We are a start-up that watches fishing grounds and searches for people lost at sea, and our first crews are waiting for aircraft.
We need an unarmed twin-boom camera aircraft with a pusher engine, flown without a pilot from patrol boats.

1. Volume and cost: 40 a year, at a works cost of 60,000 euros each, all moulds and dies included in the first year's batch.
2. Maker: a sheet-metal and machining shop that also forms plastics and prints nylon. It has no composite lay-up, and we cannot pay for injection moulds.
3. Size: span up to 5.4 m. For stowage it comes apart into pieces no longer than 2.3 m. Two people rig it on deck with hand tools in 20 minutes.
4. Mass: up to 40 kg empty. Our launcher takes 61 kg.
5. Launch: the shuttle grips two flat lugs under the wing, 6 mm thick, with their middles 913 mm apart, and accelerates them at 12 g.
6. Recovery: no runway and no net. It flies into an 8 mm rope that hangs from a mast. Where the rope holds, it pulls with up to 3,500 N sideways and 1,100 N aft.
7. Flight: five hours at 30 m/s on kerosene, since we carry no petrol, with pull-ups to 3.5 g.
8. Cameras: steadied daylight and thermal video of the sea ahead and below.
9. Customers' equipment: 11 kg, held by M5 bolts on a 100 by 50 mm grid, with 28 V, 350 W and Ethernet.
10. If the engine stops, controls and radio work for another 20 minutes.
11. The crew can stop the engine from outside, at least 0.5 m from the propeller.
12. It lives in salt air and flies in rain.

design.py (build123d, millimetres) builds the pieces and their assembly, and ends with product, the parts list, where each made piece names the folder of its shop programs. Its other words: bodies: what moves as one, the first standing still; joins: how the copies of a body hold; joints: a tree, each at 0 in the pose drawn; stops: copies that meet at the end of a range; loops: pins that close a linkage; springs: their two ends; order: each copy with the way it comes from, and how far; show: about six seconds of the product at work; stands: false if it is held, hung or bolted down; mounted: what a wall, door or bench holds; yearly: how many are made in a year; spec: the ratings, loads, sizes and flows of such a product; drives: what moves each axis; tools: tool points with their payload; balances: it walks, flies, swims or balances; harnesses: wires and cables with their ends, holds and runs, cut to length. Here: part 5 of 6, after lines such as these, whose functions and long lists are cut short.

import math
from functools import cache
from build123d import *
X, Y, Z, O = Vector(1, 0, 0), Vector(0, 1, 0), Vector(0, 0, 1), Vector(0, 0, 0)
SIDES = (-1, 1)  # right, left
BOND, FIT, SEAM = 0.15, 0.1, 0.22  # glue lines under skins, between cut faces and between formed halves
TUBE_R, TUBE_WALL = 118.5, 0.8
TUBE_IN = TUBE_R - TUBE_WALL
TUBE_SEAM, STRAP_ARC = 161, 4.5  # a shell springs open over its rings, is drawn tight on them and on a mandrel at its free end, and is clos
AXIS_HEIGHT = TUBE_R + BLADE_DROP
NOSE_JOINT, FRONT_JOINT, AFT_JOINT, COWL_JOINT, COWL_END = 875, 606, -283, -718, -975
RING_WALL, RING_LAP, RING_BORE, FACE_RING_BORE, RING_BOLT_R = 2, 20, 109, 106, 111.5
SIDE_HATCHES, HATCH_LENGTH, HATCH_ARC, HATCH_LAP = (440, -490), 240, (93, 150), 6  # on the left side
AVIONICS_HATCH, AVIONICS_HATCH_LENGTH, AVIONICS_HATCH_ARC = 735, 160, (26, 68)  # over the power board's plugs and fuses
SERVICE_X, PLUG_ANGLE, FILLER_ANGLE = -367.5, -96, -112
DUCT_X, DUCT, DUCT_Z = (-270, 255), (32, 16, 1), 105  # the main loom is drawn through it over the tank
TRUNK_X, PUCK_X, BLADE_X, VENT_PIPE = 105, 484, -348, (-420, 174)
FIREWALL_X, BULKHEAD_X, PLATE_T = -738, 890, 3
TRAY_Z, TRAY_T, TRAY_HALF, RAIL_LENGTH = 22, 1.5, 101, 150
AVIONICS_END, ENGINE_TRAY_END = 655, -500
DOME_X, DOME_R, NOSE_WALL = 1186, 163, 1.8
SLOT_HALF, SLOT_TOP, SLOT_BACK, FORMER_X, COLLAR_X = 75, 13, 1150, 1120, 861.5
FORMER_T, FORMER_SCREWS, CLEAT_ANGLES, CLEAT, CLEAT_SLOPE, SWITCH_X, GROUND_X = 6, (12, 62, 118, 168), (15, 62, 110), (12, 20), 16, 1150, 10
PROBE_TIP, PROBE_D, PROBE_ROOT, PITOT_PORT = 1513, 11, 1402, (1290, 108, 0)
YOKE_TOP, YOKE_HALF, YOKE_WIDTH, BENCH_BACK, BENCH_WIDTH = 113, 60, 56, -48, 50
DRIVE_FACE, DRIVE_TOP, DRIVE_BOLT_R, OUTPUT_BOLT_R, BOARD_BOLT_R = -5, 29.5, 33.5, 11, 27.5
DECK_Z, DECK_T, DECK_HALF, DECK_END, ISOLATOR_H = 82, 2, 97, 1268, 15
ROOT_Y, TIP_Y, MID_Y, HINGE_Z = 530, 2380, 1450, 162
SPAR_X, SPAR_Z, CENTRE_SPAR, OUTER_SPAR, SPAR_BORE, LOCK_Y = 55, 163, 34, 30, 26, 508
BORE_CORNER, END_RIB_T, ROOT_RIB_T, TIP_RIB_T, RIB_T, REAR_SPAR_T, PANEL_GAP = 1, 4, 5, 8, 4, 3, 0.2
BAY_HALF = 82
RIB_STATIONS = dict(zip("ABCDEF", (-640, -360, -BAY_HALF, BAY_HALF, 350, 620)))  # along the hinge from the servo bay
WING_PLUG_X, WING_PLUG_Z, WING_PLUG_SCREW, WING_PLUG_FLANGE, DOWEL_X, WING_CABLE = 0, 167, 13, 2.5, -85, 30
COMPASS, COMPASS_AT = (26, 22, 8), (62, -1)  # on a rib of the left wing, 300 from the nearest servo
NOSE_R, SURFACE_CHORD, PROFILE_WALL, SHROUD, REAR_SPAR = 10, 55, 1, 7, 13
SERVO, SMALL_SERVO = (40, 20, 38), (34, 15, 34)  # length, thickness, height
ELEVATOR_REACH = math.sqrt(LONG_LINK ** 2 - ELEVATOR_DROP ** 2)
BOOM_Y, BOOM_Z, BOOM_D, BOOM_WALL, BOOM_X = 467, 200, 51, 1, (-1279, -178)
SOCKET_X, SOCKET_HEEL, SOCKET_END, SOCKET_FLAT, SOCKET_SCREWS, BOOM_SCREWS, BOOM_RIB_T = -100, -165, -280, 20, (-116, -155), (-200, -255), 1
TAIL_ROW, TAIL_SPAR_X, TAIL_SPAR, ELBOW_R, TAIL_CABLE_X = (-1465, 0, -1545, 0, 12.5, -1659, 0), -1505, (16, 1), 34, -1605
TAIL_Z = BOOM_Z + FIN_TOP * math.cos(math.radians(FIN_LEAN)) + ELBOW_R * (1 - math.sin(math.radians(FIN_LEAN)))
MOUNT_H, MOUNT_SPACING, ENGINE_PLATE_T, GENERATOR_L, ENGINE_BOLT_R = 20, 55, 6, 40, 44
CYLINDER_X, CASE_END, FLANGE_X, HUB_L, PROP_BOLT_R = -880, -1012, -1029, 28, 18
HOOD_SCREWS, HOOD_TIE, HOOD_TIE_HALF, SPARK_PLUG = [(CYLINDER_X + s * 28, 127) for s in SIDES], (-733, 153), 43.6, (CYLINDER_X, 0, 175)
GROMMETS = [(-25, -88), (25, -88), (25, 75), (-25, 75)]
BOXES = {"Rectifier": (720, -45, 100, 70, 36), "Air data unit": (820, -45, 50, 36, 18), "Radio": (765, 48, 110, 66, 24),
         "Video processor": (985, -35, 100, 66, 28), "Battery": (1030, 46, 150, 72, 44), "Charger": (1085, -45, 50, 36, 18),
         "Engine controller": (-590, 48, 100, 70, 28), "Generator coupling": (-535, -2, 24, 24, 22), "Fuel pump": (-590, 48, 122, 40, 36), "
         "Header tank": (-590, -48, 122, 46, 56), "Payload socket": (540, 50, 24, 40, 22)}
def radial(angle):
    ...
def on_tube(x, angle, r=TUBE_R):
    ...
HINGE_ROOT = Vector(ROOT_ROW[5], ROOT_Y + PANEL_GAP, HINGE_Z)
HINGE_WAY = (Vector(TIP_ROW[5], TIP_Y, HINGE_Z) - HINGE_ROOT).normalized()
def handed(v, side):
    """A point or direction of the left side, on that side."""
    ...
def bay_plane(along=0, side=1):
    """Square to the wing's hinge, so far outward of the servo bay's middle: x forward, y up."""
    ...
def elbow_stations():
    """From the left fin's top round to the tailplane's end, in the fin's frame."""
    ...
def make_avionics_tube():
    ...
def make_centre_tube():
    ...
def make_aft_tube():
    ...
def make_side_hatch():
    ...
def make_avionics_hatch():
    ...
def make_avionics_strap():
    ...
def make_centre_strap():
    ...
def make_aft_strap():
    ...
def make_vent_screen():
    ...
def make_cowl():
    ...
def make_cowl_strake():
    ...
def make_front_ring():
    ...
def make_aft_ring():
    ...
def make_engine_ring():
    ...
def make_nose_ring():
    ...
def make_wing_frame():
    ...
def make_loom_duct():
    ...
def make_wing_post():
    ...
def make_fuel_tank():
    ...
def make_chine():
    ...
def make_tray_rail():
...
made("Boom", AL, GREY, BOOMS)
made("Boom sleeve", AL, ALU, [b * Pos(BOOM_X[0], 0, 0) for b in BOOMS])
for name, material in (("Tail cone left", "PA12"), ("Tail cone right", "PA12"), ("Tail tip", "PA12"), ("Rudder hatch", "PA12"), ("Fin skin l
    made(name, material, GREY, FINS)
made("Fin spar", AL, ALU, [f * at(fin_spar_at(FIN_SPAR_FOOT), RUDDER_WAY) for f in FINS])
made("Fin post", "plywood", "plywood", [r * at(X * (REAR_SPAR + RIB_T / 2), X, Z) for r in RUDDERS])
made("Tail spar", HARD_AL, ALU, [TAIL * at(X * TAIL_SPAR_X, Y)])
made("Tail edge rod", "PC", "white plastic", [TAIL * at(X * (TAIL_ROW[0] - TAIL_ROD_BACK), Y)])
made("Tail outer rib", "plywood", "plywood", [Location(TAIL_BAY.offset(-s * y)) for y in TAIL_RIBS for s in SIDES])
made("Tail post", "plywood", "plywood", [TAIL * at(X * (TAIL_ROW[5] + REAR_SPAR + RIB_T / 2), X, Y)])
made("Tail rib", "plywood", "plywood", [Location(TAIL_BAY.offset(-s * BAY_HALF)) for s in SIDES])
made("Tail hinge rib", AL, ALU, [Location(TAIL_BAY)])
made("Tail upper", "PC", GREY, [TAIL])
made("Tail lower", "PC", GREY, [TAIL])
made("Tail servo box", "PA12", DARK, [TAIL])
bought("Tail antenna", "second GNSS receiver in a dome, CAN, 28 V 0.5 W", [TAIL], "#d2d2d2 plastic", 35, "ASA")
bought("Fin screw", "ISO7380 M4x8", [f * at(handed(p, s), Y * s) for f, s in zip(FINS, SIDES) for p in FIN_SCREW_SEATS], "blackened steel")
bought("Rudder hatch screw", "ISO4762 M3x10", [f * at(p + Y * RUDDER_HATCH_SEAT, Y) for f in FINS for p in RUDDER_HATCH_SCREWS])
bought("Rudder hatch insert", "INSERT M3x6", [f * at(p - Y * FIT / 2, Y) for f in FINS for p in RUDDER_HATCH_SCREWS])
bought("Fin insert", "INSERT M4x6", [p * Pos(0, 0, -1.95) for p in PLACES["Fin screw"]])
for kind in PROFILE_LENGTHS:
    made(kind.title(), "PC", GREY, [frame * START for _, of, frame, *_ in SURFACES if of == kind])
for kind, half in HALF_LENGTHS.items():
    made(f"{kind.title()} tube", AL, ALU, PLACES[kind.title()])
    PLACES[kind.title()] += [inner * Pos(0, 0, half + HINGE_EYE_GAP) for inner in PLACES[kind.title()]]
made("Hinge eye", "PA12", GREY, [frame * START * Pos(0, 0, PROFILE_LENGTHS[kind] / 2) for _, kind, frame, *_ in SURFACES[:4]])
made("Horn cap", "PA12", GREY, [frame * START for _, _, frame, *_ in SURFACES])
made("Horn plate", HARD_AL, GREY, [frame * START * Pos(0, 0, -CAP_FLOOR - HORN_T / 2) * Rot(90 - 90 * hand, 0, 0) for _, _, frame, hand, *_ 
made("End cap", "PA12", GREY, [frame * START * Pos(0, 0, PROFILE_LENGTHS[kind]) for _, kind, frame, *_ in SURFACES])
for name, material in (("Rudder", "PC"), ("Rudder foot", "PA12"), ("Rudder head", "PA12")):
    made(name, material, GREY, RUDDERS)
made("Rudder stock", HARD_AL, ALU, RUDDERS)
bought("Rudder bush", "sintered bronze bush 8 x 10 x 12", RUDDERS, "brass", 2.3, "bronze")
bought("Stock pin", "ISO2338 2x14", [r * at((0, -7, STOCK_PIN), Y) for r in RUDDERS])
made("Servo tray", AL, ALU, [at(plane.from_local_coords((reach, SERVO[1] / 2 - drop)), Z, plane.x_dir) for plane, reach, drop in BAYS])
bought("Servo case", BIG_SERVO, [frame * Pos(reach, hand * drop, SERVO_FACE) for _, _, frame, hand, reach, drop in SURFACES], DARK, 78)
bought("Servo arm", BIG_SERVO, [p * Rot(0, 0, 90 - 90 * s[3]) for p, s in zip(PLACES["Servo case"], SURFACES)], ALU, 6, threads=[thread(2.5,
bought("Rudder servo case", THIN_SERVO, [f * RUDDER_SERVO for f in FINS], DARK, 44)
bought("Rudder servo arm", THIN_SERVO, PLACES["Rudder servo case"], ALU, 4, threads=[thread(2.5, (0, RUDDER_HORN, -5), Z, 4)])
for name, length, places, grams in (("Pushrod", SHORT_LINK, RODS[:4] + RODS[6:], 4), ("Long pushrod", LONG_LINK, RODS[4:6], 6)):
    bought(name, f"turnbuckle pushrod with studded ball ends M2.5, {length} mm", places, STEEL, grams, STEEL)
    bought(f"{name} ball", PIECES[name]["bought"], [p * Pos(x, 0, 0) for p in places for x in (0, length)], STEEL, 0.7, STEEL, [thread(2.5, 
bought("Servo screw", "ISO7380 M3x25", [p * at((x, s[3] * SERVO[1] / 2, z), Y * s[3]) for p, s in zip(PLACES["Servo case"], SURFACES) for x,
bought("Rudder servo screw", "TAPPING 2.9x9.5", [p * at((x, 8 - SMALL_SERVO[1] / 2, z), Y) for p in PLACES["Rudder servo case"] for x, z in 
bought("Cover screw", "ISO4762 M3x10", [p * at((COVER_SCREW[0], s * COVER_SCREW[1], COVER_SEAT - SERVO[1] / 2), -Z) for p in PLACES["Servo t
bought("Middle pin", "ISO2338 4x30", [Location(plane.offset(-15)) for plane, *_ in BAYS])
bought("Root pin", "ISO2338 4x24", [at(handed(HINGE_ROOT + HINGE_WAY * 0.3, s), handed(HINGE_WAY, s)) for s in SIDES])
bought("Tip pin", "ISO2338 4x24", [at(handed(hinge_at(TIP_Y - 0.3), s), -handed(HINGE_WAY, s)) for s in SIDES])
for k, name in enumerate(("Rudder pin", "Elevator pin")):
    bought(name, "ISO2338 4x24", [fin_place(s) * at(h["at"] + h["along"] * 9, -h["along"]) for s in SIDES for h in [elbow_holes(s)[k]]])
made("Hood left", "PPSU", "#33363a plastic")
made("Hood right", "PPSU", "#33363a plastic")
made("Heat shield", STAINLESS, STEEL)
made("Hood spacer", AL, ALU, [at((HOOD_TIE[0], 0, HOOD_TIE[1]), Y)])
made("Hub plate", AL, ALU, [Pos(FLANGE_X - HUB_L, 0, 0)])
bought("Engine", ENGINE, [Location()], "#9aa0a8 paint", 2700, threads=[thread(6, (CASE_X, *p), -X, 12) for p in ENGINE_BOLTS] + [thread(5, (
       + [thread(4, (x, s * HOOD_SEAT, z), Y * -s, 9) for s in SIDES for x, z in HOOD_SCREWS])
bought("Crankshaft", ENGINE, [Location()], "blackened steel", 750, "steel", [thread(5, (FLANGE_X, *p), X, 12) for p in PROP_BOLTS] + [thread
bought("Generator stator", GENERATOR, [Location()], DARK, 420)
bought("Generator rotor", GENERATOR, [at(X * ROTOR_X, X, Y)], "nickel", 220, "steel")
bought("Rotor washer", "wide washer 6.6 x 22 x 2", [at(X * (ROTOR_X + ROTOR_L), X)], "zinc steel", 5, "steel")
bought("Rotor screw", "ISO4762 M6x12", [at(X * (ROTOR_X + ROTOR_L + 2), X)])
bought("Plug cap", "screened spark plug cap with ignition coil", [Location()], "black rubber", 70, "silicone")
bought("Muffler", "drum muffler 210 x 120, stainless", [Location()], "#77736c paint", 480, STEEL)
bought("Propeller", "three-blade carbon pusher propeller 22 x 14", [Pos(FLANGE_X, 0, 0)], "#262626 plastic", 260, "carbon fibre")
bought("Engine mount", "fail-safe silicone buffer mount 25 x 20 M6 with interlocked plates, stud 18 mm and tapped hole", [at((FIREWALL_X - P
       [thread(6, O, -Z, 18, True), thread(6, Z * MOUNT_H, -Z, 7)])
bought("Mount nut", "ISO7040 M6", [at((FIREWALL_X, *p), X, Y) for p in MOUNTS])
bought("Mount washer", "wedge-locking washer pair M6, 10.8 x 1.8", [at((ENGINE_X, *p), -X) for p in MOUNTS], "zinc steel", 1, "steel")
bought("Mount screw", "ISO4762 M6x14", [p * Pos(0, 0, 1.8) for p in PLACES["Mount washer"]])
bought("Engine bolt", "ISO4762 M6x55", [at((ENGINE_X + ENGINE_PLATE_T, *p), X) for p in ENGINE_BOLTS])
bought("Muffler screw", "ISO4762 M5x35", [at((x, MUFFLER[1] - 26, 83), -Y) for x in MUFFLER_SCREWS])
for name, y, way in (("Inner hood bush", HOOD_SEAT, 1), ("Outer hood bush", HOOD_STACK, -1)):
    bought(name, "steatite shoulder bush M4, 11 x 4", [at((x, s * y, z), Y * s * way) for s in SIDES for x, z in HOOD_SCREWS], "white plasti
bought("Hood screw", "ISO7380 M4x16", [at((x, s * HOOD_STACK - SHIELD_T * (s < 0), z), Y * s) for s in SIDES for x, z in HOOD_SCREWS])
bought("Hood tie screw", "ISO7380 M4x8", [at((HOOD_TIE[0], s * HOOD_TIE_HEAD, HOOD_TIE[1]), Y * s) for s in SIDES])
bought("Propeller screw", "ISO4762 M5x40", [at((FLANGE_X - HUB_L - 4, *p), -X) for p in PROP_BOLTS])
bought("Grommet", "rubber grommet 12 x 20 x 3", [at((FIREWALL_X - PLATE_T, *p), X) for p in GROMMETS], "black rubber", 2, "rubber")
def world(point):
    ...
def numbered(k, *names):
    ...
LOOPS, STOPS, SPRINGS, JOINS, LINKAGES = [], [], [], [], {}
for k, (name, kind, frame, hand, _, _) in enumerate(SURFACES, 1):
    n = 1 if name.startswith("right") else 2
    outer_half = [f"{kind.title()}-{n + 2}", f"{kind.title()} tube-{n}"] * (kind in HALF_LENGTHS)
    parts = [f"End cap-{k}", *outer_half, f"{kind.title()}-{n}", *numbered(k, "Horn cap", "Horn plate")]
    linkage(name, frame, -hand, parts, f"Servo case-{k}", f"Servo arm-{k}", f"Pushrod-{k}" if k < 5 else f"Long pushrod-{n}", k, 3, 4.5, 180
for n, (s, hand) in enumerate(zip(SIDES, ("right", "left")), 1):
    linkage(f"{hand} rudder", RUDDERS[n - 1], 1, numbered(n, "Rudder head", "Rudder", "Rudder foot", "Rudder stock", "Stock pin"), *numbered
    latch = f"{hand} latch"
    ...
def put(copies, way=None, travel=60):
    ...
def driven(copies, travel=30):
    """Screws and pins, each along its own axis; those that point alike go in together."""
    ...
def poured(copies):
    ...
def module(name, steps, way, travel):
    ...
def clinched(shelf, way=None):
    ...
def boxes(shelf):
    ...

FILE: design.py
def surface_steps(name, way=None):
    link = LINKAGES[name]
    first, *others = link["parts"][:3] + [f"Hinge eye-{link['k']}"] * ("elevator" not in name) + link["parts"][3:]
    return module(name, [put(first), *[put(copy, -link["out"], 480) for copy in others]], way or link["out"], 70 if way else 30)


def servo_steps(name):
    link = LINKAGES[name]
    return [put(link["servo"], -Z), *driven(share("Servo screw", link["k"], 6)), {"put": link["link"], "path": [list(link["out"] * 4.2), list(Z * -30)]}]


def drive_steps(n):
    up = Plane(DRIVES[n - 1]).z_dir
    return [put(f"Drive housing-{n}"), put(numbered(n, "Drive bearing outer", "Drive bearing inner"), up), put(f"Drive shaft-{n}", -up),
            *[put(copy, up) for copy in numbered(n, "Circlip", "Motor stator", "Motor rotor", "Encoder ring")], put(numbered(n, "Slip ring body", "Slip ring rotor"), up),
            put(f"Gimbal driver-{n}", up), *driven(share("Driver screw", n))]


def wing_steps(n, s, hand):
    """Plug and tip rib go on the bare spar. Ribs follow from the root, then surfaces, servos and the skins; pushrods and cover go on from below, last."""
    spar, hinge_way, forward = handed(SPAR_WAY, s), handed(HINGE_WAY, s), bay_plane(0, s).x_dir
    flap, aileron = servo_steps(f"{hand} flap"), servo_steps(f"{hand} aileron")
    catch = [put(f"Latch barrel-{n}"), put(f"Hook {hand}-1", -Z), {"put": [f"Latch spring-{n}"], "path": [list(X * -26), list(Z * 40)]},  # the spring goes in once the weld is cold
             put(f"Latch-{n}", Y * -s, 20), put(numbered(n, "Latch pin", "Stop pin"), Z, 40)]
    return [put(f"Outer spar-{n}"), put(f"Tip plug-{n}", spar), put(f"Tip rib {hand}-1", Y * s), put(f"Cable bush-{n}", Y * -s, 20), *[put(f"Rib {letter}-{n}", -spar, 1700) for letter in "FE"],
            *[put("Compass-1", -hinge_way, 30)] * (s > 0),
            *module(f"{hand} servo bay", [put(f"Hinge rib-{n}"), put(f"Servo tray-{n}", Z), put(f"Rib C-{n}", -hinge_way), put(f"Rib D-{n}", hinge_way)], -spar, 1100),
            *[put(f"Rib {letter}-{n}", -spar, 700) for letter in "BA"], put(f"Joiner-{n}", -spar, 200), {"put": [f"Rear spar-{n}"], "path": [list(forward * -24), list(Z * 60)]}, put(f"Edge tube-{n}", X),
            put(f"Drag lug-{n}", X, 30), put(numbered(n, "Upper strip", "Stringer"), Z), put(f"Lower strip-{n}", -Z),
            *surface_steps(f"{hand} aileron", -X), put(f"Middle pin-{n}", -hinge_way), *surface_steps(f"{hand} flap"),
            *module(f"{hand} root", [put(f"Root rib {hand}-1"), put(f"Wing plug-{n}", Y * s), *driven(share("Wing plug screw", n))], Y * -s, 160),
            put(f"Root pin-{n}", -hinge_way), put(f"Tip pin-{n}", hinge_way), put(f"Wing dowel-{n}", Y * -s), *flap[:2], *aileron[:2],
            put(f"Throat block-{n}", Y * s), *module(f"{hand} hook", catch, Y * s, 60), *driven(share("Hook screw", n)), put(f"Tip cap {hand}-1", Y * s), put(numbered(n, "Tip lamp", "Cap screw"), Y * s),
            put(f"Wing upper {hand}-1", Z), put(f"Wing lower {hand}-1", -Z), put(f"Servo cover {hand}-1", -Z), *driven(share("Cover screw", n, 3), 40), *flap[2:], *aileron[2:]]


def fin_steps(n, hand):
    link, left = LINKAGES[f"{hand} rudder"], Plane(FINS[n - 1]).y_dir
    down = -link["out"]
    stock = [put(f"Rudder stock-{n}"), put(f"Rudder bush-{n}", -down), put(f"Rudder foot-{n}", -down), *driven([f"Stock pin-{n}"])]
    rudder = [put(f"Rudder-{n}"), put(f"Rudder head-{n}", -down), *module(f"{hand} stock", stock, down, 40)]
    return [put(f"Fin spar-{n}", down), *module(f"{hand} rudder", rudder, down, 30), put(link["link"], down), {"put": link["servo"], "path": [list(down * -4.2), list(left * 60)]},
            put(f"Tail cone right-{n}", -left), *driven(share("Rudder servo screw", n) + share("Rudder hatch insert", n)),
            *module(f"{hand} boom", [put(f"Boom-{n}"), put(f"Boom plug-{n}", X, 140), *driven([f"Boom plug pin-{n}"]), put(f"Boom sleeve-{n}", -X, 80)], X, 100)]


def fin_closing(n):
    left = Plane(FINS[n - 1]).y_dir
    return [put(f"Tail cone left-{n}", left), put(f"Tail tip-{n}", -X), *driven(share("Fin insert", n)), put(f"Rudder hatch-{n}", left), *driven(share("Rudder hatch screw", n)),
            put(f"Fin skin right-{n}", -left), put(f"Fin post-{n}", left), put(f"Fin skin left-{n}", left), *driven(share("Fin screw", n))]


def both(name, travel, first=1):
    return [put(f"{name}-{n}", Y * s, travel) for n, s in enumerate(SIDES, first)]


CENTRE_WING = [
    put("Centre spar-1"), *both("Keel beam", 520), *both("Inner rib", 460), *both("Middle rib", 300), *both("Boom rib", 100), put("Cross tube-1", Y, 1080), put("Drag plate-1", Z),
    *[step for n, s in enumerate(SIDES, 1) for step in module(f"end {n}", [put(f"End rib-{n}"), put(f"Wing socket-{n}", Y * -s), *driven(share("Wing socket screw", n))], Y * s, 30)],
    put(each("Lock cup"), Z), put(each("Launch lug"), -Z, 90), *driven(each("Lug screw")),
    *module("junction", [put("Junction deck-1"), put(each("Standoff")[8:] + ["Top nut-1"], -Z), put("Junction board-1", Z), *driven(each("Board screw")[8:])], X, 140),
    put(numbered(1, "Edge liner left", "Edge liner right"), X), *module("upper skin", [put("Centre upper-1"), put("Hatch frame-1", -Z, 100), poured(["Hatch gasket-1"])], Z, 100),
    put(each("Boom socket"), Z), *driven(each("Front socket screw") + each("Rear socket screw")), put(each("Boom receptacle"), -X), *driven(each("Boom receptacle pin")),
    put(numbered(1, "Boom fairing left", "Boom fairing right"), Z), put("Centre lower-1", -Z, 100)]
TURRET_STEPS = [
    put("Turret mount-1"), *module("pan drive", drive_steps(1), Z, 50), *driven(share("Housing screw", 1)), put("Pan yoke-1", -Z), *driven(share("Output screw", 1)),
    put(numbered(1, "Idler bearing outer", "Idler bearing inner"), -Y),
    *module("ball rear", [put("Camera bench-1"), *driven(["Gyro-1"], 90), *driven(each("Gyro screw")), put("Ball rear-1", -Plane(BALL).x_dir, 90),
                          *driven(each("Shell screw") + each("Seam insert"), 70), poured(each("Bench sealant"))], -Z, 160), put("Tilt axle-1", -Y), put("Axle nut-1", Y, 15),
    *module("tilt drive", drive_steps(2), Y, 50), *driven(share("Housing screw", 2)), *driven(share("Output screw", 2)), put(each("Ball vent"), Y, 15),
    put(numbered(1, "Daylight camera", "Thermal camera"), Plane(BALL).x_dir, 150), *driven(each("Camera screw"), 90),
    *module("ball front", [put("Ball front-1"), *driven(numbered(1, "Daylight window", "Thermal window")), poured(["Ball gasket-1"])], Plane(BALL).x_dir, 150), *driven(each("Seam screw"), 70),
    *both("Yoke cheek", 60), *driven(each("Cheek screw"), 50)]
NOSE = [
    put("Nose bulkhead-1"), *driven(each("Deck nut")), put(each("Nose cleat"), X), *clinched("Avionics tray", -X), *driven(share("Tray screw", 1)), put(each("Standoff")[:8], -Z), put(numbered(1, "Power board", "Autopilot board"), Z),
    *driven(each("Board screw")[:8]), *boxes("Avionics tray"), *clinched("Turret deck", X), *driven(each("Deck screw")),
    *module("avionics shell", [put("Avionics tube-1"), put(share("Tray rail", 2) + each("Avionics rail"), -X, 240), put("Nose ring-1", X), put("Avionics strap-1", radial(TUBE_SEAM)),
                               put("Vent screen-1", Y), put("Vent screen-2", -Y), *driven(each("Static port"), 20)], -X, 300),
    *driven(share("Ring screw", 1), 400), *boxes("Turret deck"), put("Nose former-1", X, 180),
    put(each("Isolator"), Z), *driven(each("Isolator screw")), *module("turret", TURRET_STEPS, X, 250), put(each("Turret washer"), Z, 30), *driven(each("Turret screw")),
    *module("probe", [put("Probe plate-1"), put("Air probe-1", X)], X, 100),
    *module("nose cover", [put("Nose left-1"), put("Master switch-1", Y), put("Panel nut-3", -Y, 170), put("Ground socket-1", GROUND_WAY), put("Panel nut-4", -GROUND_WAY, 170)], Y, 200), *driven(each("Nose screw")),
    *module("nose side", [put("Nose right-1"), put("Panel frame-1", Y, 180), *driven(["Nose breather-1"])], -Y, 200), put("Side panel-1", -Y), *driven(each("Panel screw"))]
POWER = [
    put("Firewall-1"), put(each("Grommet"), -X), put(each("Engine mount"), -X), *driven(each("Mount nut")), *clinched("Engine tray", X), *driven(share("Tray screw", 2)), *boxes("Engine tray"),
    *module("engine", [put(numbered(1, "Engine", "Crankshaft")), *[put(copy, X) for copy in numbered(1, "Generator rotor", "Rotor washer", "Rotor screw", "Generator stator", "Engine plate")],
                       *driven(each("Engine bolt"), 70)], -X, 60),
    *driven(each("Mount washer")), *driven(each("Mount screw"))]
AFT_BAY = [put("Aft tube-1"), put(share("Tray rail", 1) + share("Hatch rail", 2), X, 400), put("Engine ring-1", -X), put("Aft strap-1", radial(TUBE_SEAM)), put("Service panel-1", -radial(-103), 30),
           *driven(numbered(1, "Safety plug", "Fuel coupling", "Vent nipple")), *[put(f"Panel nut-{k}", -radial(a), 30) for k, a in ((1, PLUG_ANGLE), (2, FILLER_ANGLE))],
           put("Blade antenna-1", -Z), *driven(["Antenna nut-2"])]
TAIL_STEPS = [
    put("Tail hinge rib-1"), put("Servo tray-3", Z), *both("Tail rib", 30), put("Tail spar-1", Y, 500), *both("Tail outer rib", 220), *both("Tail outer rib", 120, 3),
    put("Tail post-1", -X), put("Tail edge rod-1", X), put("Middle pin-3", Y),
    *surface_steps("right elevator"), *surface_steps("left elevator"), *servo_steps("right elevator")[:2], *servo_steps("left elevator")[:2],
    *[step for n, s, hand in ((1, -1, "right"), (2, 1, "left")) for step in module(
        f"{hand} elbow", [put(f"Elbow {hand}-1"), *driven(numbered(n, "Rudder pin", "Elevator pin"))], Y * s, 60) + fin_steps(n, hand)],
    put("Tail upper-1", Z), put("Tail antenna-1", Z), put("Tail lower-1", -Z), put("Tail servo box-1", -Z), *driven(share("Cover screw", 3, 3), 40),
    *servo_steps("right elevator")[2:], *servo_steps("left elevator")[2:], *fin_closing(1), *fin_closing(2)]
TANK = [put("Fuel tank-1"), put("Wing frame-1", X, 140), put("Wing frame-2", -X, 260), poured(each("Tank bedding")), put("Loom duct-1", Z),
        *driven(each("Tank nipple") + ["Vent valve-1"], 40), *driven(["Pick-up-1"], 300)]
HOOD_STEPS = [put("Hood left-1"), put("Hood right-1", -Y), put("Hood spacer-1", -Z), *driven(each("Hood tie screw"), 25),
              *[put(share("Inner hood bush", n), Y * -s, 20) for n, s in enumerate(SIDES, 1)]]

ORDER = [
    put("Centre tube-1"), *module("tank", TANK, -X, 570), *driven(each("Frame screw"), 15), put("Aft ring-1", -X, 70),
    put(share("Hatch rail", 1) + each("Tray lug"), X, 360), put("Front ring-1", X), put("Centre strap-1", radial(TUBE_SEAM)),
    *module("payload bay", [*clinched("Payload tray"), put(each("Payload nut"), Z), *boxes("Payload tray")], X, 380), *driven(each("Payload screw"), 15),
    put("Satellite antenna-1", Z), *driven(["Antenna nut-1"], 20), *both("Chine", 20), put(each("Wing post"), Z), put("Saddle front-1", Z, 150), put("Saddle rear-1", Z, 150),
    *module("centre wing", CENTRE_WING, Z, 100), *driven(each("Wing bolt"), 140), *module("aft bay", AFT_BAY, -X, 80), *driven(each("Aft joint screw"), 15),
    *module("power module", POWER, -X, 280), *driven(share("Ring screw", 2), 340), put("Cowl-1", -X, 380), *driven(each("Cowl screw"), 15),
    *driven(each("Cowl strake")), *module("hood", HOOD_STEPS, Z, 130),
    *[put(share("Outer hood bush", n), Y * s) for n, s in enumerate(SIDES, 1)], put("Heat shield-1", -Y), *driven(each("Hood screw"), 25),
    put("Muffler-1", (Z / 10 - Y).normalized(), 80), put("Plug cap-1", -Y, 80), *driven(each("Muffler screw"), 50), put("Propeller-1", -X), put("Hub plate-1", -X), *driven(each("Propeller screw"), 50),
    *module("nose", NOSE, X, 80), *driven(each("Module screw")), *module("tail", TAIL_STEPS, -X, 140), *driven(each("Boom screw")),
    *module("right wing", wing_steps(1, -1, "right"), -Y, 160), *module("left wing", wing_steps(2, 1, "left"), Y, 160), *driven(each("Lock bolt") + each("Drag screw"), 55), *driven(each("Bolt plug")),
    put(each("Side hatch"), radial(sum(HATCH_ARC) / 2), 40), put("Avionics hatch-1", radial(sum(AVIONICS_HATCH_ARC) / 2), 40), *driven(each("Hatch screw"), 15),
    {"put": ["Top hatch-1"], "turn": {"at": world(TONGUE_TIP), "axis": [0, -1, 0], "angle": 8}, "path": [[8, 0, 0], [0, 0, 100]]}, *driven(["Top screw-1"], 60)]


# ---------------------------------------------------------------- wires and hoses
# Rails, all 28 V. GEN: generator and rectifier, 21 A, or the ground socket. BUS: from GEN, or from the battery by the master switch, through an ideal diode each,
# so that the battery carries the flight loads alone. Behind their fuses:
#   on GEN   PAYLOAD  12.5 A  payload bay, by the main loom;  CHARGE 1.5 A  charger, which reads the pack's thermistor
#   on BUS   SERVO     5 A    junction board, by the main loom; from there fuses feed each wing and each boom (2.5 A) and the tip lamps (0.5 A)
#            ENGINE    2 A    engine controller, by the main loom; it drives injector, throttle, coil and pumps, and reads crank and head sensors
#            TURRET    1.5 A  video processor and pan driver, by the nose loom; tilt driver, gyro and cameras through the two slip rings
#            RADIO     0.9 A  radio;  AVIONICS 0.2 A  autopilot, satellite receiver and air data unit
# Two flight buses run at 500 kbit/s, and either alone can fly it. CAN1: the right servos, engine, front receiver and air data unit. CAN2: the left servos, compass,
# tail receiver and video processor. Each servo holds its own driver and position sensor.
# The video processor commands the turret on CAN3: both drivers, both cameras and the gyro. Each turret motor is soldered to the driver above it, which reads the encoder ring.
# Stop circuit: coil and pumps take their current through the safety plug, so pulling it stops the engine; so does a command on CAN1.
HARNESSES = []


def socket(copy, by, point, out, row, **more):
    return {"on": copy, "by": by, "at": world(point), "out": list(Vector(out)), "row": list(Vector(row)), **more}


def header(board, ref, **more):
    return {"board": f"{board} board-1", "ref": ref, **more}


def fork(point, along):
    return {"at": world(point), "along": list(Vector(along).normalized())}


def taped(copy, point, along):
    return {"by": "tape", "on": copy, **fork(point, along)}


def run(*via, **more):
    """Ends and holds by name, cut lengths, and the points that the fitter leads it along."""
    return {"via": [v if isinstance(v, (str, int)) else world(v) for v in via], **more}


def wires(a, b, gauge, *cores):
    """Cores are net, pin at a, pin at b, colour and amps."""
    return [[net, f"{a}.{p}", f"{b}.{q}", f"AWG{gauge} PTFE {colour}", amps] for net, p, q, colour, amps in cores]


def supply(rail, a, a_pins, b, b_pins, gauge, amps):
    return wires(a, b, gauge, *zip((rail, "GND"), a_pins, b_pins, ("red", "black"), (amps, amps)))


def pair(bus, a, a_pins, b, b_pins, gauge=26):
    return wires(a, b, gauge, *zip((f"{bus}H", f"{bus}L"), a_pins, b_pins, ("white", "blue"), (0.05, 0.05)))


def node(rail, a, a_pins, b, b_pins, gauge, amps, bus="CAN1"):
    """Supply and bus to one unit; pins are plus, ground, high, low."""
    return supply(rail, a, a_pins, b, b_pins, gauge, amps) + pair(bus, a, a_pins[2:], b, b_pins[2:], max(gauge, 26))


def screened(bus, a, a_pins, b, b_pins):
    return {"kind": "2x0.14 screened twisted pair", "d": 3, "from": a, "to": b,
            "cores": [[bus + line, str(p), str(q), colour, 0.05] for line, p, q, colour in zip("HL", a_pins, b_pins, ("white", "blue"))]}


def harness(name, after, ends, holds, runs, cores=(), cables=()):
    HARNESSES.append({"name": name, "after": after, "ends": ends, "holds": holds, "runs": runs, "wires": list(cores), "cables": list(cables)})


def hose(name, after, kind, start, end, *way, holds=None):
    ends = {key: {"on": copy, "by": "fitting", "at": world(point), "out": list(Vector(out))} for key, (copy, point, out) in zip("ab", (start, end))}
    harness(name, after, ends, holds or {}, [run("a", *way, "b")], cables=[{**kind, "from": "a", "to": "b"}])


def within(place, *points):
    return [(place * Pos(p)).position for p in points]


PINS, SENSOR_PINS, TWISTED, BRAID = (1, 2, 3, 4), (1, 4, 2, 3), {"cover": "twisted"}, {"cover": "braid"}

for n, s, hand in ((1, -1, "right"), (2, 1, "left")):
    out, wing_rail, boom_rail, bus, left = handed(HINGE_WAY, s), f"WING_{hand[0].upper()}", f"BOOM_{hand[0].upper()}", f"CAN{n}", s > 0
    side = lambda *points: [handed(p, s) for p in points]
    bay = lambda along, x: bay_plane(along, s).from_local_coords((x, -1))
    harness(f"Centre wing {hand}", f"Boom receptacle-{n}",
            {"wing": header("Junction", f"J{1 + n}", keyed="too short to reach the other side"), "boom": header("Junction", f"J{3 + n}", keyed="too short to reach the other side"),
             "root": socket(f"Wing socket-{n}", "solder", (WING_PLUG_X, s * (ROOT_Y - 16), WING_PLUG_Z), Y * -s, X, pitch=2),
             "tail": socket(f"Boom receptacle-{n}", "solder", (SOCKET_END + 14, s * BOOM_Y, BOOM_Z), X, Y, pitch=2)},
            {"y1": fork((160, s * 74, 181), -X), "spar": taped("Centre spar-1", (SPAR_X, s * 76, SPAR_Z + CENTRE_SPAR / 2 + 2.8), -X),
             "rib": taped(f"Middle rib-{n}", (-10, s * 253, 155.8), Y * s), "y2": fork((-8, s * 380, 166), Y * s)},
            [run("wing", 75, *side((196, 44, 178), (180, 68, 180)), "y1"), run("boom", 80, *side((186, 30, 180), (180, 60, 184)), "y1"),
             run("y1", 110, "spar", 235, *side((12, 80, 177), (-8, 103, 168)), "rib", 135, "y2", **BRAID), run("y2", 140, *side((-6, BOOM_Y, 169)), "root", **BRAID),
             run("y2", 320, *side((-20, 415, 170), (-46, 444, 177), (-60, 457, 190), (-80, 466, 199), (-110, BOOM_Y, BOOM_Z)), "tail", **BRAID)],
            node(wing_rail, "wing", (4, 1, 5, 2), "root", PINS, 22, 1.4, bus) + wires("wing", "root", 26, ("LAMP", 6, 5, "yellow", 0.1)) + node(boom_rail, "boom", (3, 1, 4, 2), "tail", PINS, 22, 1, bus))
    servo_back = SERVO_FACE + SERVO[2]
    harness(f"Wing {hand}", f"Tip lamp-{n}",
            {"root": socket(f"Wing plug-{n}", "solder", (WING_PLUG_X, s * (HINGE_ROOT.Y + 16), WING_PLUG_Z), Y * s, X, pitch=2),
             **{name: socket(f"Servo case-{k}", "JST PA 4", bay(way * servo_back, 66), out * way, bay_plane(0, s).x_dir, keyed="by length", fitted_in_place=True)
                for name, k, way in (("flap", 2 * n - 1, -1), ("aileron", 2 * n, 1))},
             "lamp": socket(f"Tip lamp-{n}", "lead", (LAMP_X - 24, s * LAMP_Y, HINGE_Z - 1), Y * -s, Z, pitch=1.5),
             **({"compass": socket("Compass-1", "JST GH 4", *within(PLACES["Compass"][0], Z * COMPASS[2]), -out, bay_plane().x_dir)} if left else {})},
            {**{rib: taped(f"Rib {rib}-{n}", bay(RIB_STATIONS[rib], WING_CABLE - 3), out) for rib in RIB_STATIONS},
             **{f"t{k}": taped(f"Rear spar-{n}", bay(along, REAR_SPAR + REAR_SPAR_T + 2.4), out) for k, along in enumerate((-770, -500, -250, 215, 485, 750, 850))},
             "y1": fork(bay(-150, WING_CABLE), out), "y2": fork(bay(30, WING_CABLE), out)},
            [run("root", 195, *side((-15, 595, 165), (-95, 640, 162)), "t0", 133, "A", 143, "t1", 143, "B", 113, "t2", 103, "y1", 70, "C", **TWISTED),
             run("C", 115, bay(0, WING_CABLE), "y2", **BRAID),
             run("y2", 54, "D", 136, "t3", 138, "E", 138, "t4", 138, "F", 133, "t5", 102, "t6", 135,
                 *side((LAMP_CABLE[0], TIP_Y - 30, LAMP_CABLE[1]), (LAMP_CABLE[0], TIP_Y + 2, LAMP_CABLE[1])), "lamp", **TWISTED),
             run("y1", 115, bay(-95, 56), "flap", **TWISTED), run("y2", 90, bay(66, 38), bay(70, 58), "aileron", **TWISTED)]
            + [run("t3", 135, bay(290, COMPASS_AT[0] - 10), "compass", **TWISTED)] * left,
            node(wing_rail, "root", PINS, "flap", PINS, 24, 0.7, bus) + node(wing_rail, "root", PINS, "aileron", PINS, 24, 0.7, bus) + supply("LAMP", "root", (5, 2), "lamp", PINS, 26, 0.1)
            + node(wing_rail, "root", PINS, "compass", SENSOR_PINS, 26, 0.02, bus) * left)
    fin, up = FINS[n - 1], Plane(RUDDERS[n - 1]).z_dir
    harness(f"Tail {hand}", "Tail antenna-1",
            {"boom": socket(f"Boom plug-{n}", "solder", (SOCKET_END - FIT - 14, s * BOOM_Y, BOOM_Z), -X, Y, pitch=2),
             "rudder": socket(f"Rudder servo case-{n}", "JST PA 4", *within(fin * RUDDER_SERVO, (12, 0, SMALL_SERVO[2])), up, Plane(RUDDERS[n - 1]).x_dir),
             "elevator": socket(f"Servo case-{4 + n}", "JST PA 4", (TAIL_ROW[5] + ELEVATOR_REACH, s * servo_back, TAIL_Z - 2), Y * s, X, keyed="by length"),
             **({"dome": socket("Tail antenna-1", "JST GH 4", (*TAIL_DOME_LEAD, TAIL_Z + 12.1), -Z, X)} if left else {})},
            {"y1": fork(*within(fin, (-1460, 0, 58)), up), "spar": {"tie": f"Fin spar-{n}", **fork(*within(fin, fin_spar_at(200) - X * 10.6), up)},
             "rib": taped(f"Tail rib-{n}", (TAIL_CABLE_X + 10, s * BAY_HALF, TAIL_Z - 3.4), Y * -s)},
            [run("boom", 1235, *within(fin, (-800, 0, -10), (-1400, 0, 0), (-1446, 0, 18)), "y1", 150, *within(fin, (-1475, 0, 125)), "spar", 555,
                 *within(fin, (-1530, 0, 280), (-1585, 0, 340), *(handed(plane.origin, s) + X * (TAIL_CABLE_X + 10) for plane, _ in elbow_stations()[1::2])), "rib", **TWISTED),
             run("y1", 95, *within(fin, (-1476, 0, 90), (-1502, 0, 94)), "rudder", **TWISTED), run("rib", 55, "elevator")]
            + [run("rib", 75, (TAIL_DOME_LEAD[0] - 4, 35, TAIL_Z - 4), "dome")] * left,
            node(boom_rail, "boom", PINS, "rudder", PINS, 24, 0.35, bus) + node(boom_rail, "boom", PINS, "elevator", PINS, 24, 0.7, bus) + node(boom_rail, "boom", PINS, "dome", SENSOR_PINS, 26, 0.02, bus) * left)


def box_face(name, way, y, z):
    """A point on a box's front or rear face, and the way out of it."""
    return (BOXES[name][0] + way * BOXES[name][2] / 2, y, z), X * way


def box_socket(name, by, way, y, z, **more):
    return socket(f"{name}-1", by, *box_face(name, way, y, z), Y, **more)


def on_roof(x, angle):
    return taped("Centre tube-1", on_tube(x, angle, TUBE_IN - 6.2), -X)


BY_HATCH, XT_PINS, PHASES = {"after": "Module screw-1"}, (2, 1), [(f"PHASE_{k}", k, k, "white", 15) for k in (1, 2, 3)]  # on XT30 and XT60, pin 2 is plus
harness("Main loom", "Antenna nut-1",
        {**{name: header("Power", ref, **BY_HATCH) for name, ref in (("pay", "J3"), ("servo", "J4"), ("engine", "J5"), ("gnss", "J6"))},
         "rectifier": box_socket("Rectifier", "MR60", -1, -28, 8, **BY_HATCH), "radio": box_socket("Radio", "SMA", -1, 48, 8, **BY_HATCH),
         "puck": socket("Satellite antenna-1", "JST GH 4", (PUCK_X, 0, 106), -Z, Y), "bay": box_socket("Payload socket", "XT60", 1, 41, 8),
         "junction": header("Junction", "J1", fitted_in_place=True, **BY_HATCH), "blade": socket("Blade antenna-1", "SMA", (BLADE_X, 0, 12 - TUBE_R), Z, X, **BY_HATCH),
         "generator": box_socket("Generator coupling", "MR60", 1, -2, 8, **BY_HATCH), "ecu": box_socket("Engine controller", "Micro-Fit 2x2", 1, 56, 6, **BY_HATCH)},
        {"y1": fork((635, 0, 84), -X), "y2": fork((565, -20, 96), -X), "roof": on_roof(430, -18), "t0": on_roof(305, -2), "trunk": fork((TRUNK_X + 30, 0, DUCT_Z), -X),
         "ring": taped("Aft ring-1", (AFT_JOINT - 19, 0, RING_BORE - 5.5), -X), "y3": fork((-430, 5, 12), (-1, 0, -0.3))},
        [run("servo", 85, (678, 14, 74), "y1"), run("engine", 90, (678, 30, 74), "y1"), run("gnss", 105, (678, 46, 70), "y1"), run("pay", 100, (680, -44, 74), "y1"),
         run("y1", 80, "y2", 142, "roof", 133, "t0", **BRAID), run("t0", 173, (DUCT_X[1] + 8, 0, DUCT_Z), "trunk", 440, (DUCT_X[0] - 4, 0, DUCT_Z), "ring", **BRAID, **{"in": "Loom duct-1"}),
         run("ring", 170, (-360, 0, 76), "y3", **BRAID),
         run("rectifier", 150, (632, -28, 14), (618, -26, 55), (598, -22, 88), "y2", **TWISTED), run("radio", 200, (660, 46, 9), (635, 34, 35), (615, 0, 75), "y2"),
         run("y2", 107, (520, -10, 88), (492, -2, 86), "puck"), run("y1", 140, (602, 8, 66), (598, 36, 20), "bay"),
         run("trunk", 190, (108, 0, 114), (100, 0, 134), (112, 0, 162), (140, 0, 185), (175, 0, 187), "junction"),
         run("ring", 230, (-334, 0, 84), (BLADE_X, 0, 0), "blade"), run("y3", 85, "generator", **TWISTED), run("y3", 125, "ecu")],
        wires("generator", "rectifier", 12, *PHASES) + supply("PAYLOAD", "pay", XT_PINS, "bay", XT_PINS, 14, 12.5)
        + supply("SERVO", "servo", (5, 1), "junction", (5, 1), 20, 2.5) + supply("SERVO", "servo", (6, 2), "junction", (6, 2), 20, 2.5)
        + supply("ENGINE", "engine", (3, 1), "ecu", (3, 1), 22, 2) + node("AVIONICS", "gnss", SENSOR_PINS, "puck", SENSOR_PINS, 26, 0.04),
        [screened("CAN1", "servo", (8, 4), "junction", (8, 4)), screened("CAN2", "servo", (7, 3), "junction", (7, 3)), screened("CAN1", "engine", (4, 2), "ecu", (4, 2)),
         {"kind": "coax RG316", "d": 2.5, "from": "radio", "to": "blade"}])
harness("Payload link", "Module screw-1", {"radio": box_socket("Radio", "JST GH 4", -1, 68, 8), "bay": box_socket("Payload socket", "JST GH 4", 1, 61, 8)},
        {"tray": taped("Avionics tray-1", (AVIONICS_END + 8, 66, TRAY_Z - 1.3), -X)}, [run("radio", 50, "tray", 116, "bay", **TWISTED)],
        pair("ETH_TX", "radio", PINS, "bay", PINS, 28) + pair("ETH_RX", "radio", (3, 4), "bay", (3, 4), 28))

TRAY_DONE, SLOT_X, ON_DECK, ON_COVER = "Turret deck-1", BULKHEAD_X - 20, {"after": "Turret screw-1"}, {"after": "@nose cover"}
harness("Rectifier lead", TRAY_DONE, {"rectifier": box_socket("Rectifier", "XT60", -1, -60, 8), "board": header("Power", "J1", keyed="its gender is opposite to that of the other two XT60")}, {},
        [run("rectifier", 140, (640, -60, 20), (644, -48, 52), (672, -22, 74), "board")], supply("GEN", "rectifier", XT_PINS, "board", XT_PINS, 12, 21))

harness("Battery lead", TRAY_DONE,
        {"board": header("Power", "J2"), "inlet": header("Power", "J10"), "feed": header("Power", "J11", keyed="by a yellow sleeve"),
         "pack": box_socket("Battery", "XT30", -1, 62, 56, **ON_DECK), "charger": box_socket("Charger", "JST PA 2", -1, -35, 68, **ON_DECK),
         "switch": socket("Master switch-1", "screw", SWITCH_SEAT - Y * 22, -Y, Z, pitch=6, **ON_COVER),
         "ground": socket("Ground socket-1", "screw", GROUND_SEAT + GROUND_WAY * (FIT - 22), -GROUND_WAY, Z, pitch=6, **ON_COVER)},
        {"y1": fork((810, -50, 68), X), "wall": taped("Nose bulkhead-1", (BULKHEAD_X + PLATE_T / 2, -28, 55.5), X), "y2": fork((922, 20, 46), Y),
         "deck": taped("Turret deck-1", (1000, DECK_HALF + 3.2, 16), X), "under": taped("Turret deck-1", (975, -35, DECK_Z - DECK_T - 1.5), X)},
        [run("board", 65, (772, -56, 68), "y1"), run("inlet", 120, (728, -62, 78), "y1"), run("feed", 85, (756, -64, 66), "y1"), run("y1", 90, "wall", 70, (916, -18, 52), "y2"),
         run("y2", 60, (926, 54, 52), "pack"), run("wall", 92, "under", 88, "charger", **TWISTED), run("y2", 180, (926, 62, 20), (942, 86, -16), (968, 103, -8), "deck"),
         run("deck", 135, (1062, 104, 6), "ground"), run("deck", 200, (1120, 100, 10), "switch")],
        wires("pack", "switch", 16, ("PACK", 2, 1, "red", 10)) + wires("switch", "board", 16, ("BAT", 2, 2, "red", 10)) + wires("pack", "board", 16, ("GND", 1, 1, "black", 10))
        + supply("EXT", "ground", PINS, "inlet", XT_PINS, 12, 16) + supply("CHARGE", "feed", (2, 1), "charger", PINS, 22, 1.5))
harness("Charge lead", "Nose former-1", {"charger": box_socket("Charger", "JST PA 3", 1, -35, 68), "pack": box_socket("Battery", "JST PA 3", 1, 30, 58)}, {},
        [run("charger", 90, (1130, -2, 62), "pack")], supply("PACK", "charger", PINS, "pack", PINS, 22, 1.5) + wires("charger", "pack", 26, ("NTC", 3, 3, "yellow", 0.01)))
harness("Autopilot link", TRAY_DONE, {"power": header("Power", "J9"), "pilot": header("Autopilot", "J1")}, {}, [run("power", 70, (782, 42, 58), "pilot")],
        node("AVIONICS", "power", (1, 7, 2, 3), "pilot", (1, 7, 2, 3), 28, 0.1) + pair("CAN2", "power", (4, 5), "pilot", (4, 5), 28) + wires("power", "pilot", 28, ("GEN_SENSE", 6, 6, "yellow", 0.01)))
harness("Radio link", TRAY_DONE, {"power": header("Power", "J7"), "pilot": header("Autopilot", "J2"), "radio": box_socket("Radio", "JST PA 5", 1, 58, 8)}, {"y": fork((SLOT_X, 40, 34), -Z)},
        [run("power", 175, (775, -30, 62), (850, -10, 56), (SLOT_X, 32, 50), "y"), run("pilot", 37, (860, 38, 50), "y"), run("y", 75, (SLOT_X - 8, 50, 10), "radio", **TWISTED)],
        supply("RADIO", "power", (2, 1), "radio", PINS, 24, 0.9) + wires("pilot", "radio", 26, ("TX", 1, 3, "green", 0.01), ("RX", 2, 4, "yellow", 0.01), ("GND", 3, 5, "black", 0.01)))

DRIVER_SOCKETS = [(*within(d, (-18, 0, DRIVE_TOP + 4.1)), -Plane(d).x_dir, Plane(d).y_dir) for d in DRIVES]


def pictures(a, b, a_pins=(5, 6, 7, 8)):
    return pair("DAY", a, a_pins, b, (5, 6), 28) + pair("NIGHT", a, a_pins[2:], b, (7, 8), 28)


harness("Nose loom", TRAY_DONE,
        {"power": header("Power", "J8"), "radio": box_socket("Radio", "JST GH 4", 1, 36, 8), "air": box_socket("Air data unit", "JST GH 4", 1, -36, 11, keyed="by a blue sleeve"),
         "video": box_socket("Video processor", "JST GH 8", -1, -22, 99, **ON_DECK), "cameras": box_socket("Video processor", "JST GH 6", 1, -22, 99, **ON_DECK),
         "pan": socket("Gimbal driver-1", "JST PH 8", *DRIVER_SOCKETS[0], **ON_DECK)},
        {"y1": fork((850, 0, 84), X), "wall": taped("Nose bulkhead-1", (BULKHEAD_X + PLATE_T / 2, 5, 88), X), "deck": taped("Turret deck-1", (990, 4, DECK_Z + 1.6), X), "y2": fork((1085, 0, 110), X)},
        [run("power", 110, (775, -4, 72), "y1", **TWISTED), run("radio", 170, (SLOT_X - 8, 22, 9), (SLOT_X, 10, 34), (835, 4, 62), (828, 2, 78), "y1", **TWISTED),
         run("air", 140, (SLOT_X, -24, 22), (SLOT_X - 6, -16, 38), (830, -6, 62), (826, -2, 78), "y1", **TWISTED),
         run("y1", 45, "wall", 105, "deck", 105, "y2", 145, (1160, 0, 126), "pan", **TWISTED), run("wall", 55, "video", **TWISTED), run("cameras", 60, "y2", **TWISTED)],
        supply("TURRET", "power", (6, 1), "pan", PINS, 24, 1.1) + node("TURRET", "power", (8, 3, 9, 4), "video", PINS, 26, 0.4, "CAN2") + node("AVIONICS", "power", (7, 2, 10, 5), "air", SENSOR_PINS, 26, 0.04)
        + pair("ETH_TX", "video", (5, 6), "radio", PINS, 28) + pair("ETH_RX", "video", (7, 8), "radio", (3, 4), 28) + pictures("cameras", "pan", PINS) + pair("CAN3", "cameras", (5, 6), "pan", (3, 4)))
harness("Yoke loom", "Output screw-1", {"ring": socket("Slip ring rotor-1", "lead", *within(YOKE, (0, 3, 107.8)), Y, X, pitch=0.8),
         "tilt": socket("Gimbal driver-2", "JST PH 8", *DRIVER_SOCKETS[1], fitted_in_place=True, after="Output screw-8")},
        {"web": taped("Pan yoke-1", *within(YOKE, (0, 22, YOKE_TOP - PLATE_T - 1.7)), Y), "arm": taped("Pan yoke-1", *within(YOKE, (0, YOKE_HALF + 1.7, 72)), -Z)},
        [run("ring", 20, "web", 73, *within(YOKE, (0, 42, 100), (0, 51, 104), (0, 61, 102)), "arm", 70, *within(YOKE, (0, 74, 52), (0, 90, 38)), "tilt")],
        node("TURRET", "ring", PINS, "tilt", PINS, 26, 0.75, "CAN3") + pictures("ring", "tilt"))
harness("Camera loom", "Camera screw-1",
        {"ring": socket("Slip ring rotor-2", "lead", *within(BALL, (0, YOKE_HALF - 12, 0)), -Y, Plane(BALL).x_dir, pitch=0.8),
         "gyro": socket("Gyro-1", "JST GH 4", *within(PLACES["Gyro"][0], Z * 10), Plane(BALL).x_dir, Plane(BALL).z_dir),
         **{name: socket(f"{name.title()} camera-1", "JST GH 6", *within(BALL, p), Y, Plane(BALL).x_dir, keyed="by length") for name, p in (("daylight", (0, 27.5, 38)), ("thermal", (0, 29, -38)))}}, {},
        [run("ring", 50, *within(BALL, (0, 40, s * 10), (0, 41, s * 30)), name) for name, s in (("daylight", 1), ("thermal", -1))] + [run("ring", 38, *within(BALL, (-12, 38, 0)), "gyro")],
        [core for name, amps in (("daylight", 0.15), ("thermal", 0.22), ("gyro", 0.02)) for core in node("TURRET", "ring", PINS, name, PINS, 26, amps, "CAN3")]
        + pair("DAY", "ring", (5, 6), "daylight", (5, 6), 28) + pair("NIGHT", "ring", (7, 8), "thermal", (5, 6), 28))

ENGINE_DONE, ON_HOOD, THROUGH = "Mount screw-1", {"after": "Muffler screw-1"}, [(FIREWALL_X - PLATE_T / 2, *p) for p in GROMMETS]
harness("Generator leads", ENGINE_DONE,
        {"stator": socket("Generator stator-1", "lead", (CASE_X + GENERATOR_L / 2, -25, -56), -Z, Y, pitch=4), "coupling": box_socket("Generator coupling", "MR60", -1, -2, 8, fitted_in_place=True)},
        {"tray": taped("Engine tray-1", (-640, -8, TRAY_Z - 3.4), X)},
        [run("stator", 240, (-775, -25, -84), THROUGH[0], (-706, -26, -72), (-684, -14, -6), "tray", 85, "coupling", cover="sleeve")], wires("stator", "coupling", 14, *PHASES))
harness("Engine loom", ENGINE_DONE, {"ecu": box_socket("Engine controller", "Micro-Fit 2x4", -1, 56, 6, fitted_in_place=True), "engine": socket("Engine-1", "Micro-Fit 2x4", (-857, 25, -58), -Z, X)}, {},
        [run("ecu", 295, (-684, 50, -10), (-706, 30, -74), THROUGH[1], (-835, 25, -92), "engine", **BRAID)],
        wires("ecu", "engine", 24, *((net, k, k, colour, amps) for k, (net, colour, amps) in enumerate((
            ("INJECTOR+", "red", 1), ("INJECTOR-", "brown", 1), ("THROTTLE+", "orange", 0.5), ("THROTTLE", "yellow", 0.01), ("GND", "black", 0.5), ("SENSOR+", "violet", 0.02),
            ("CRANK", "green", 0.01), ("HEAD", "grey", 0.01)), 1))))
harness("Ignition and pumps", ENGINE_DONE,
        {"ecu": box_socket("Engine controller", "Micro-Fit 2x2", -1, 32, 6, fitted_in_place=True), "pump": box_socket("Fuel pump", "JST PA 2", -1, 36, 35), "lift": box_socket("Lift pump", "JST PA 2", -1, 8, 35),
         "coil": socket("Plug cap-1", "JST PA 3", (CYLINDER_X + 10, -54, SPARK_PLUG[2]), X, Z, **ON_HOOD)},
        {"y": fork((FIREWALL_X + 20, 10, 28), Z),  # two beds of heat-resistant silicone hold the coil's lead on the hood, clear of the muffler
         **{name: {"by": "glue", "on": "Hood right-1", **fork(point, along), **ON_HOOD} for name, point, along in (("hem", (-748, -48.5, 140), Z), ("brow", (-800, -51.1, 198), -X))}},
        [run("ecu", 95, (-705, 16, 6), "y", cover="sleeve"), run("y", 82, (-700, 26, 44), "pump"), run("y", 75, (-700, 9, 46), "lift"),
         run("y", 150, (-722, -18, 68), THROUGH[3], (-753, -34, 88), (-750, -48, 116), "hem", 92, (-762, -50, 182), "brow", 72, "coil", **BRAID)],
        supply("PUMP", "ecu", (3, 1), "pump", PINS, 24, 0.6) + supply("PUMP", "ecu", (3, 1), "lift", PINS, 24, 0.1) + supply("COIL", "ecu", (4, 2), "coil", PINS, 22, 1))
harness("Safety loop", "Ring screw-7", {"plug": socket("Safety plug-1", "lead", on_tube(SERVICE_X, PLUG_ANGLE, TUBE_R - 22), -radial(PLUG_ANGLE), X), "ecu": box_socket("Engine controller", "JST PA 2", 1, 34, 4)}, {},
        [run("plug", 255, (-385, -78, -12), (-430, -70, -35), (-475, -20, -30), (-505, 28, -2), "ecu", **TWISTED)], wires("plug", "ecu", 22, ("SAFE_OUT", 1, 1, "orange", 1.6), ("SAFE_IN", 2, 2, "orange", 1.6)))

FUEL_HOSE, AIR_HOSE = {"kind": "PU hose 6x4", "d": 6}, {"kind": "PU hose 4x2.5", "d": 4}


def barb(copy, reach=7):
    """A fitting's tip, and the way that its hose leaves."""
    name, _, n = copy.rpartition("-")
    place = PLACES[name][int(n) - 1]
    return copy, *within(place, Z * reach), Plane(place).z_dir * math.copysign(1, reach)


def box_port(name, way, y, z):
    return f"{name}-1", *box_face(name, way, y, z)


# The lift pump keeps the header tank overflowing, which sweeps any air back to the main tank; the injection pump draws from the header's floor
hose("Feed hose", "Ring screw-7", FUEL_HOSE, barb("Pick-up-1"), box_port("Lift pump", 1, 0, 49), 355, (-370, -36, -58), (-420, -42, 15), (-470, -22, 50), (-530, 0, 50))
hose("Lift hose", ENGINE_DONE, FUEL_HOSE, box_port("Lift pump", -1, -4, 48), box_port("Header tank", -1, -58, 50), 115, (-694, -30, 49))
hose("Return hose", "Ring screw-7", FUEL_HOSE, box_port("Header tank", 1, -52, 72), barb("Tank nipple-2"), 235, (-420, -60, 62))
hose("Fill hose", "Ring screw-7", FUEL_HOSE, barb("Tank nipple-1"), barb("Fuel coupling-1", -22), 155, (-348, -32, 36), (-367, -40, -5))
hose("Vent hose", "Ring screw-7", FUEL_HOSE, barb("Vent valve-1"), barb("Vent nipple-1"), 242, (-370, 40, 44), (-408, 25, -35))
hose("Suction hose", ENGINE_DONE, FUEL_HOSE, box_port("Header tank", 1, -36, 34), box_port("Fuel pump", 1, 40, 36), 135, (-484, 2, 35))
hose("Pressure hose", ENGINE_DONE, FUEL_HOSE, box_port("Fuel pump", -1, 45, 50), ("Engine-1", (-843, 65, 10), Z), 258, THROUGH[2], (-780, 30, 76), (-828, 60, 55))
hose("Pitot hose", "@probe", AIR_HOSE, ("Probe plate-1", PITOT_PORT, -X), box_port("Air data unit", 1, -54, 11), 190, (1235, 126, -8), "former", 345, (1000, 80, -70), "wall", 50,
     holds={"former": taped("Nose former-1", X * (FORMER_X + FORMER_T / 2) + radial(112) * (DOME_R - 22.2), -X), "wall": taped("Nose bulkhead-1", (BULKHEAD_X + PLATE_T / 2, -44, 11.8), -X)})
for n, s, hand in ((1, -1, "right"), (2, 1, "left")):
    hose(f"Static hose {hand}", "@avionics shell", AIR_HOSE, barb(f"Static port-{n}", 8), ("Air data unit-1", (BOXES["Air data unit"][0], BOXES["Air data unit"][1] + s * 8, TRAY_Z - BOXES["Air data unit"][4]), -Z),
         245 + s * 15, (670, s * 70, -42), (790, s * 20 - 35, -40))


def copies(name, shape):
    return [Pos(0, 0, AXIS_HEIGHT) * place * shape for place in PLACES[name]]


if __name__ == "__main__":
    assembly = Compound(children=[
        *copies("Centre tube", make_centre_tube()),  # Centre tube
        *copies("Avionics tube", make_avionics_tube()),  # Avionics tube
        *copies("Aft tube", make_aft_tube()),  # Aft tube
        *copies("Cowl", make_cowl()),  # Cowl
        *copies("Cowl strake", make_cowl_strake()),  # Cowl strake
        *copies("Centre strap", make_centre_strap()),  # Centre strap

        *copies("Avionics strap", make_avionics_strap()),  # Avionics strap
        *copies("Aft strap", make_aft_strap()),  # Aft strap
        *copies("Front ring", make_front_ring()),  # Front ring
        *copies("Aft ring", make_aft_ring()),  # Aft ring
        *copies("Engine ring", make_engine_ring()),  # Engine ring
        *copies("Nose ring", make_nose_ring()),  # Nose ring
        *copies("Payload tray", make_payload_tray()),  # Payload tray
        *copies("Nose bulkhead", make_nose_bulkhead()),  # Nose bulkhead
        *copies("Firewall", make_firewall()),  # Firewall
        *copies("Engine plate", make_engine_plate()),  # Engine plate
        *copies("Junction deck", make_junction_deck()),  # Junction deck
        *copies("Avionics tray", make_avionics_tray()),  # Avionics tray
        *copies("Engine tray", make_engine_tray()),  # Engine tray
        *copies("Turret deck", make_turret_deck()),  # Turret deck
        *copies("Saddle front", make_saddle_front()),  # Saddle front
        *copies("Saddle rear", make_saddle_rear()),  # Saddle rear
        *copies("Panel frame", make_panel_frame()),  # Panel frame
        *copies("Side panel", make_side_panel()),  # Side panel
        *copies("Top hatch", make_top_hatch()),  # Top hatch
        *copies("Boom fairing left", make_boom_fairing_left()),  # Boom fairing left
        *copies("Boom fairing right", make_boom_fairing_right()),  # Boom fairing right
        *copies("Servo cover left", make_servo_cover_left()),  # Servo cover left
        *copies("Servo cover right", make_servo_cover_right()),  # Servo cover right
        *copies("Service panel", make_service_panel()),  # Service panel
        *copies("Tip cap left", make_tip_cap_left()),  # Tip cap left
        *copies("Tip cap right", make_tip_cap_right()),  # Tip cap right
        *copies("Nose left", make_nose_left()),  # Nose left
        *copies("Nose right", make_nose_right()),  # Nose right
        *copies("Centre upper", make_centre_upper()),  # Centre upper
        *copies("Centre lower", make_centre_lower()),  # Centre lower
        *copies("Wing upper left", make_wing_upper_left()),  # Wing upper left
        *copies("Wing upper right", make_wing_upper_right()),  # Wing upper right
        *copies("Wing lower left", make_wing_lower_left()),  # Wing lower left
        *copies("Wing lower right", make_wing_lower_right()),  # Wing lower right
        *copies("Side hatch", make_side_hatch()),  # Side hatch
        *copies("Hatch rail", make_hatch_rail()),  # Hatch rail
        *copies("Avionics hatch", make_avionics_hatch()),  # Avionics hatch
        *copies("Avionics rail", make_avionics_rail()),  # Avionics rail
        *copies("Vent screen", make_vent_screen()),  # Vent screen
        *copies("Chine", make_chine()),  # Chine
        *copies("Tray rail", make_tray_rail()),  # Tray rail
        *copies("Tray lug", make_tray_lug()),  # Tray lug
        *copies("Wing frame", make_wing_frame()),  # Wing frame
        *copies("Wing post", make_wing_post()),  # Wing post
        *copies("Fuel tank", make_fuel_tank()),  # Fuel tank
        *copies("Loom duct", make_loom_duct()),  # Loom duct
        *copies("Tank bedding", make_tank_bedding()),  # Tank bedding
        *copies("Frame screw", make_screw("ISO7380", 4, 8)),  # Frame screw
        *copies("Pick-up", make_pick_up()),  # Pick-up
        *copies("Hatch screw", make_screw("ISO7380", 3, 6)),  # Hatch screw
        *copies("Module screw", make_module_screw()),  # Module screw
        *copies("Aft joint screw", make_screw("ISO7380", 5, 8)),  # Aft joint screw
        *copies("Cowl screw", make_screw("ISO7380", 4, 8)),  # Cowl screw
        *copies("Payload screw", make_screw("ISO4762", 5, 10)),  # Payload screw
        *copies("Payload nut", make_clinch_nut(5)),  # Payload nut
        *copies("Tank nipple", make_nipple(7.9)),  # Tank nipple
        *copies("Vent valve", make_nipple(7.9, 24)),  # Vent valve
        *copies("Vent nipple", make_nipple(6)),  # Vent nipple
        *copies("Static port", make_static_port()),  # Static port
        *copies("Master switch", make_panel_socket()),  # Master switch
        *copies("Ground socket", make_panel_socket()),  # Ground socket
        *copies("Safety plug", make_panel_socket()),  # Safety plug
        *copies("Fuel coupling", make_panel_socket()),  # Fuel coupling
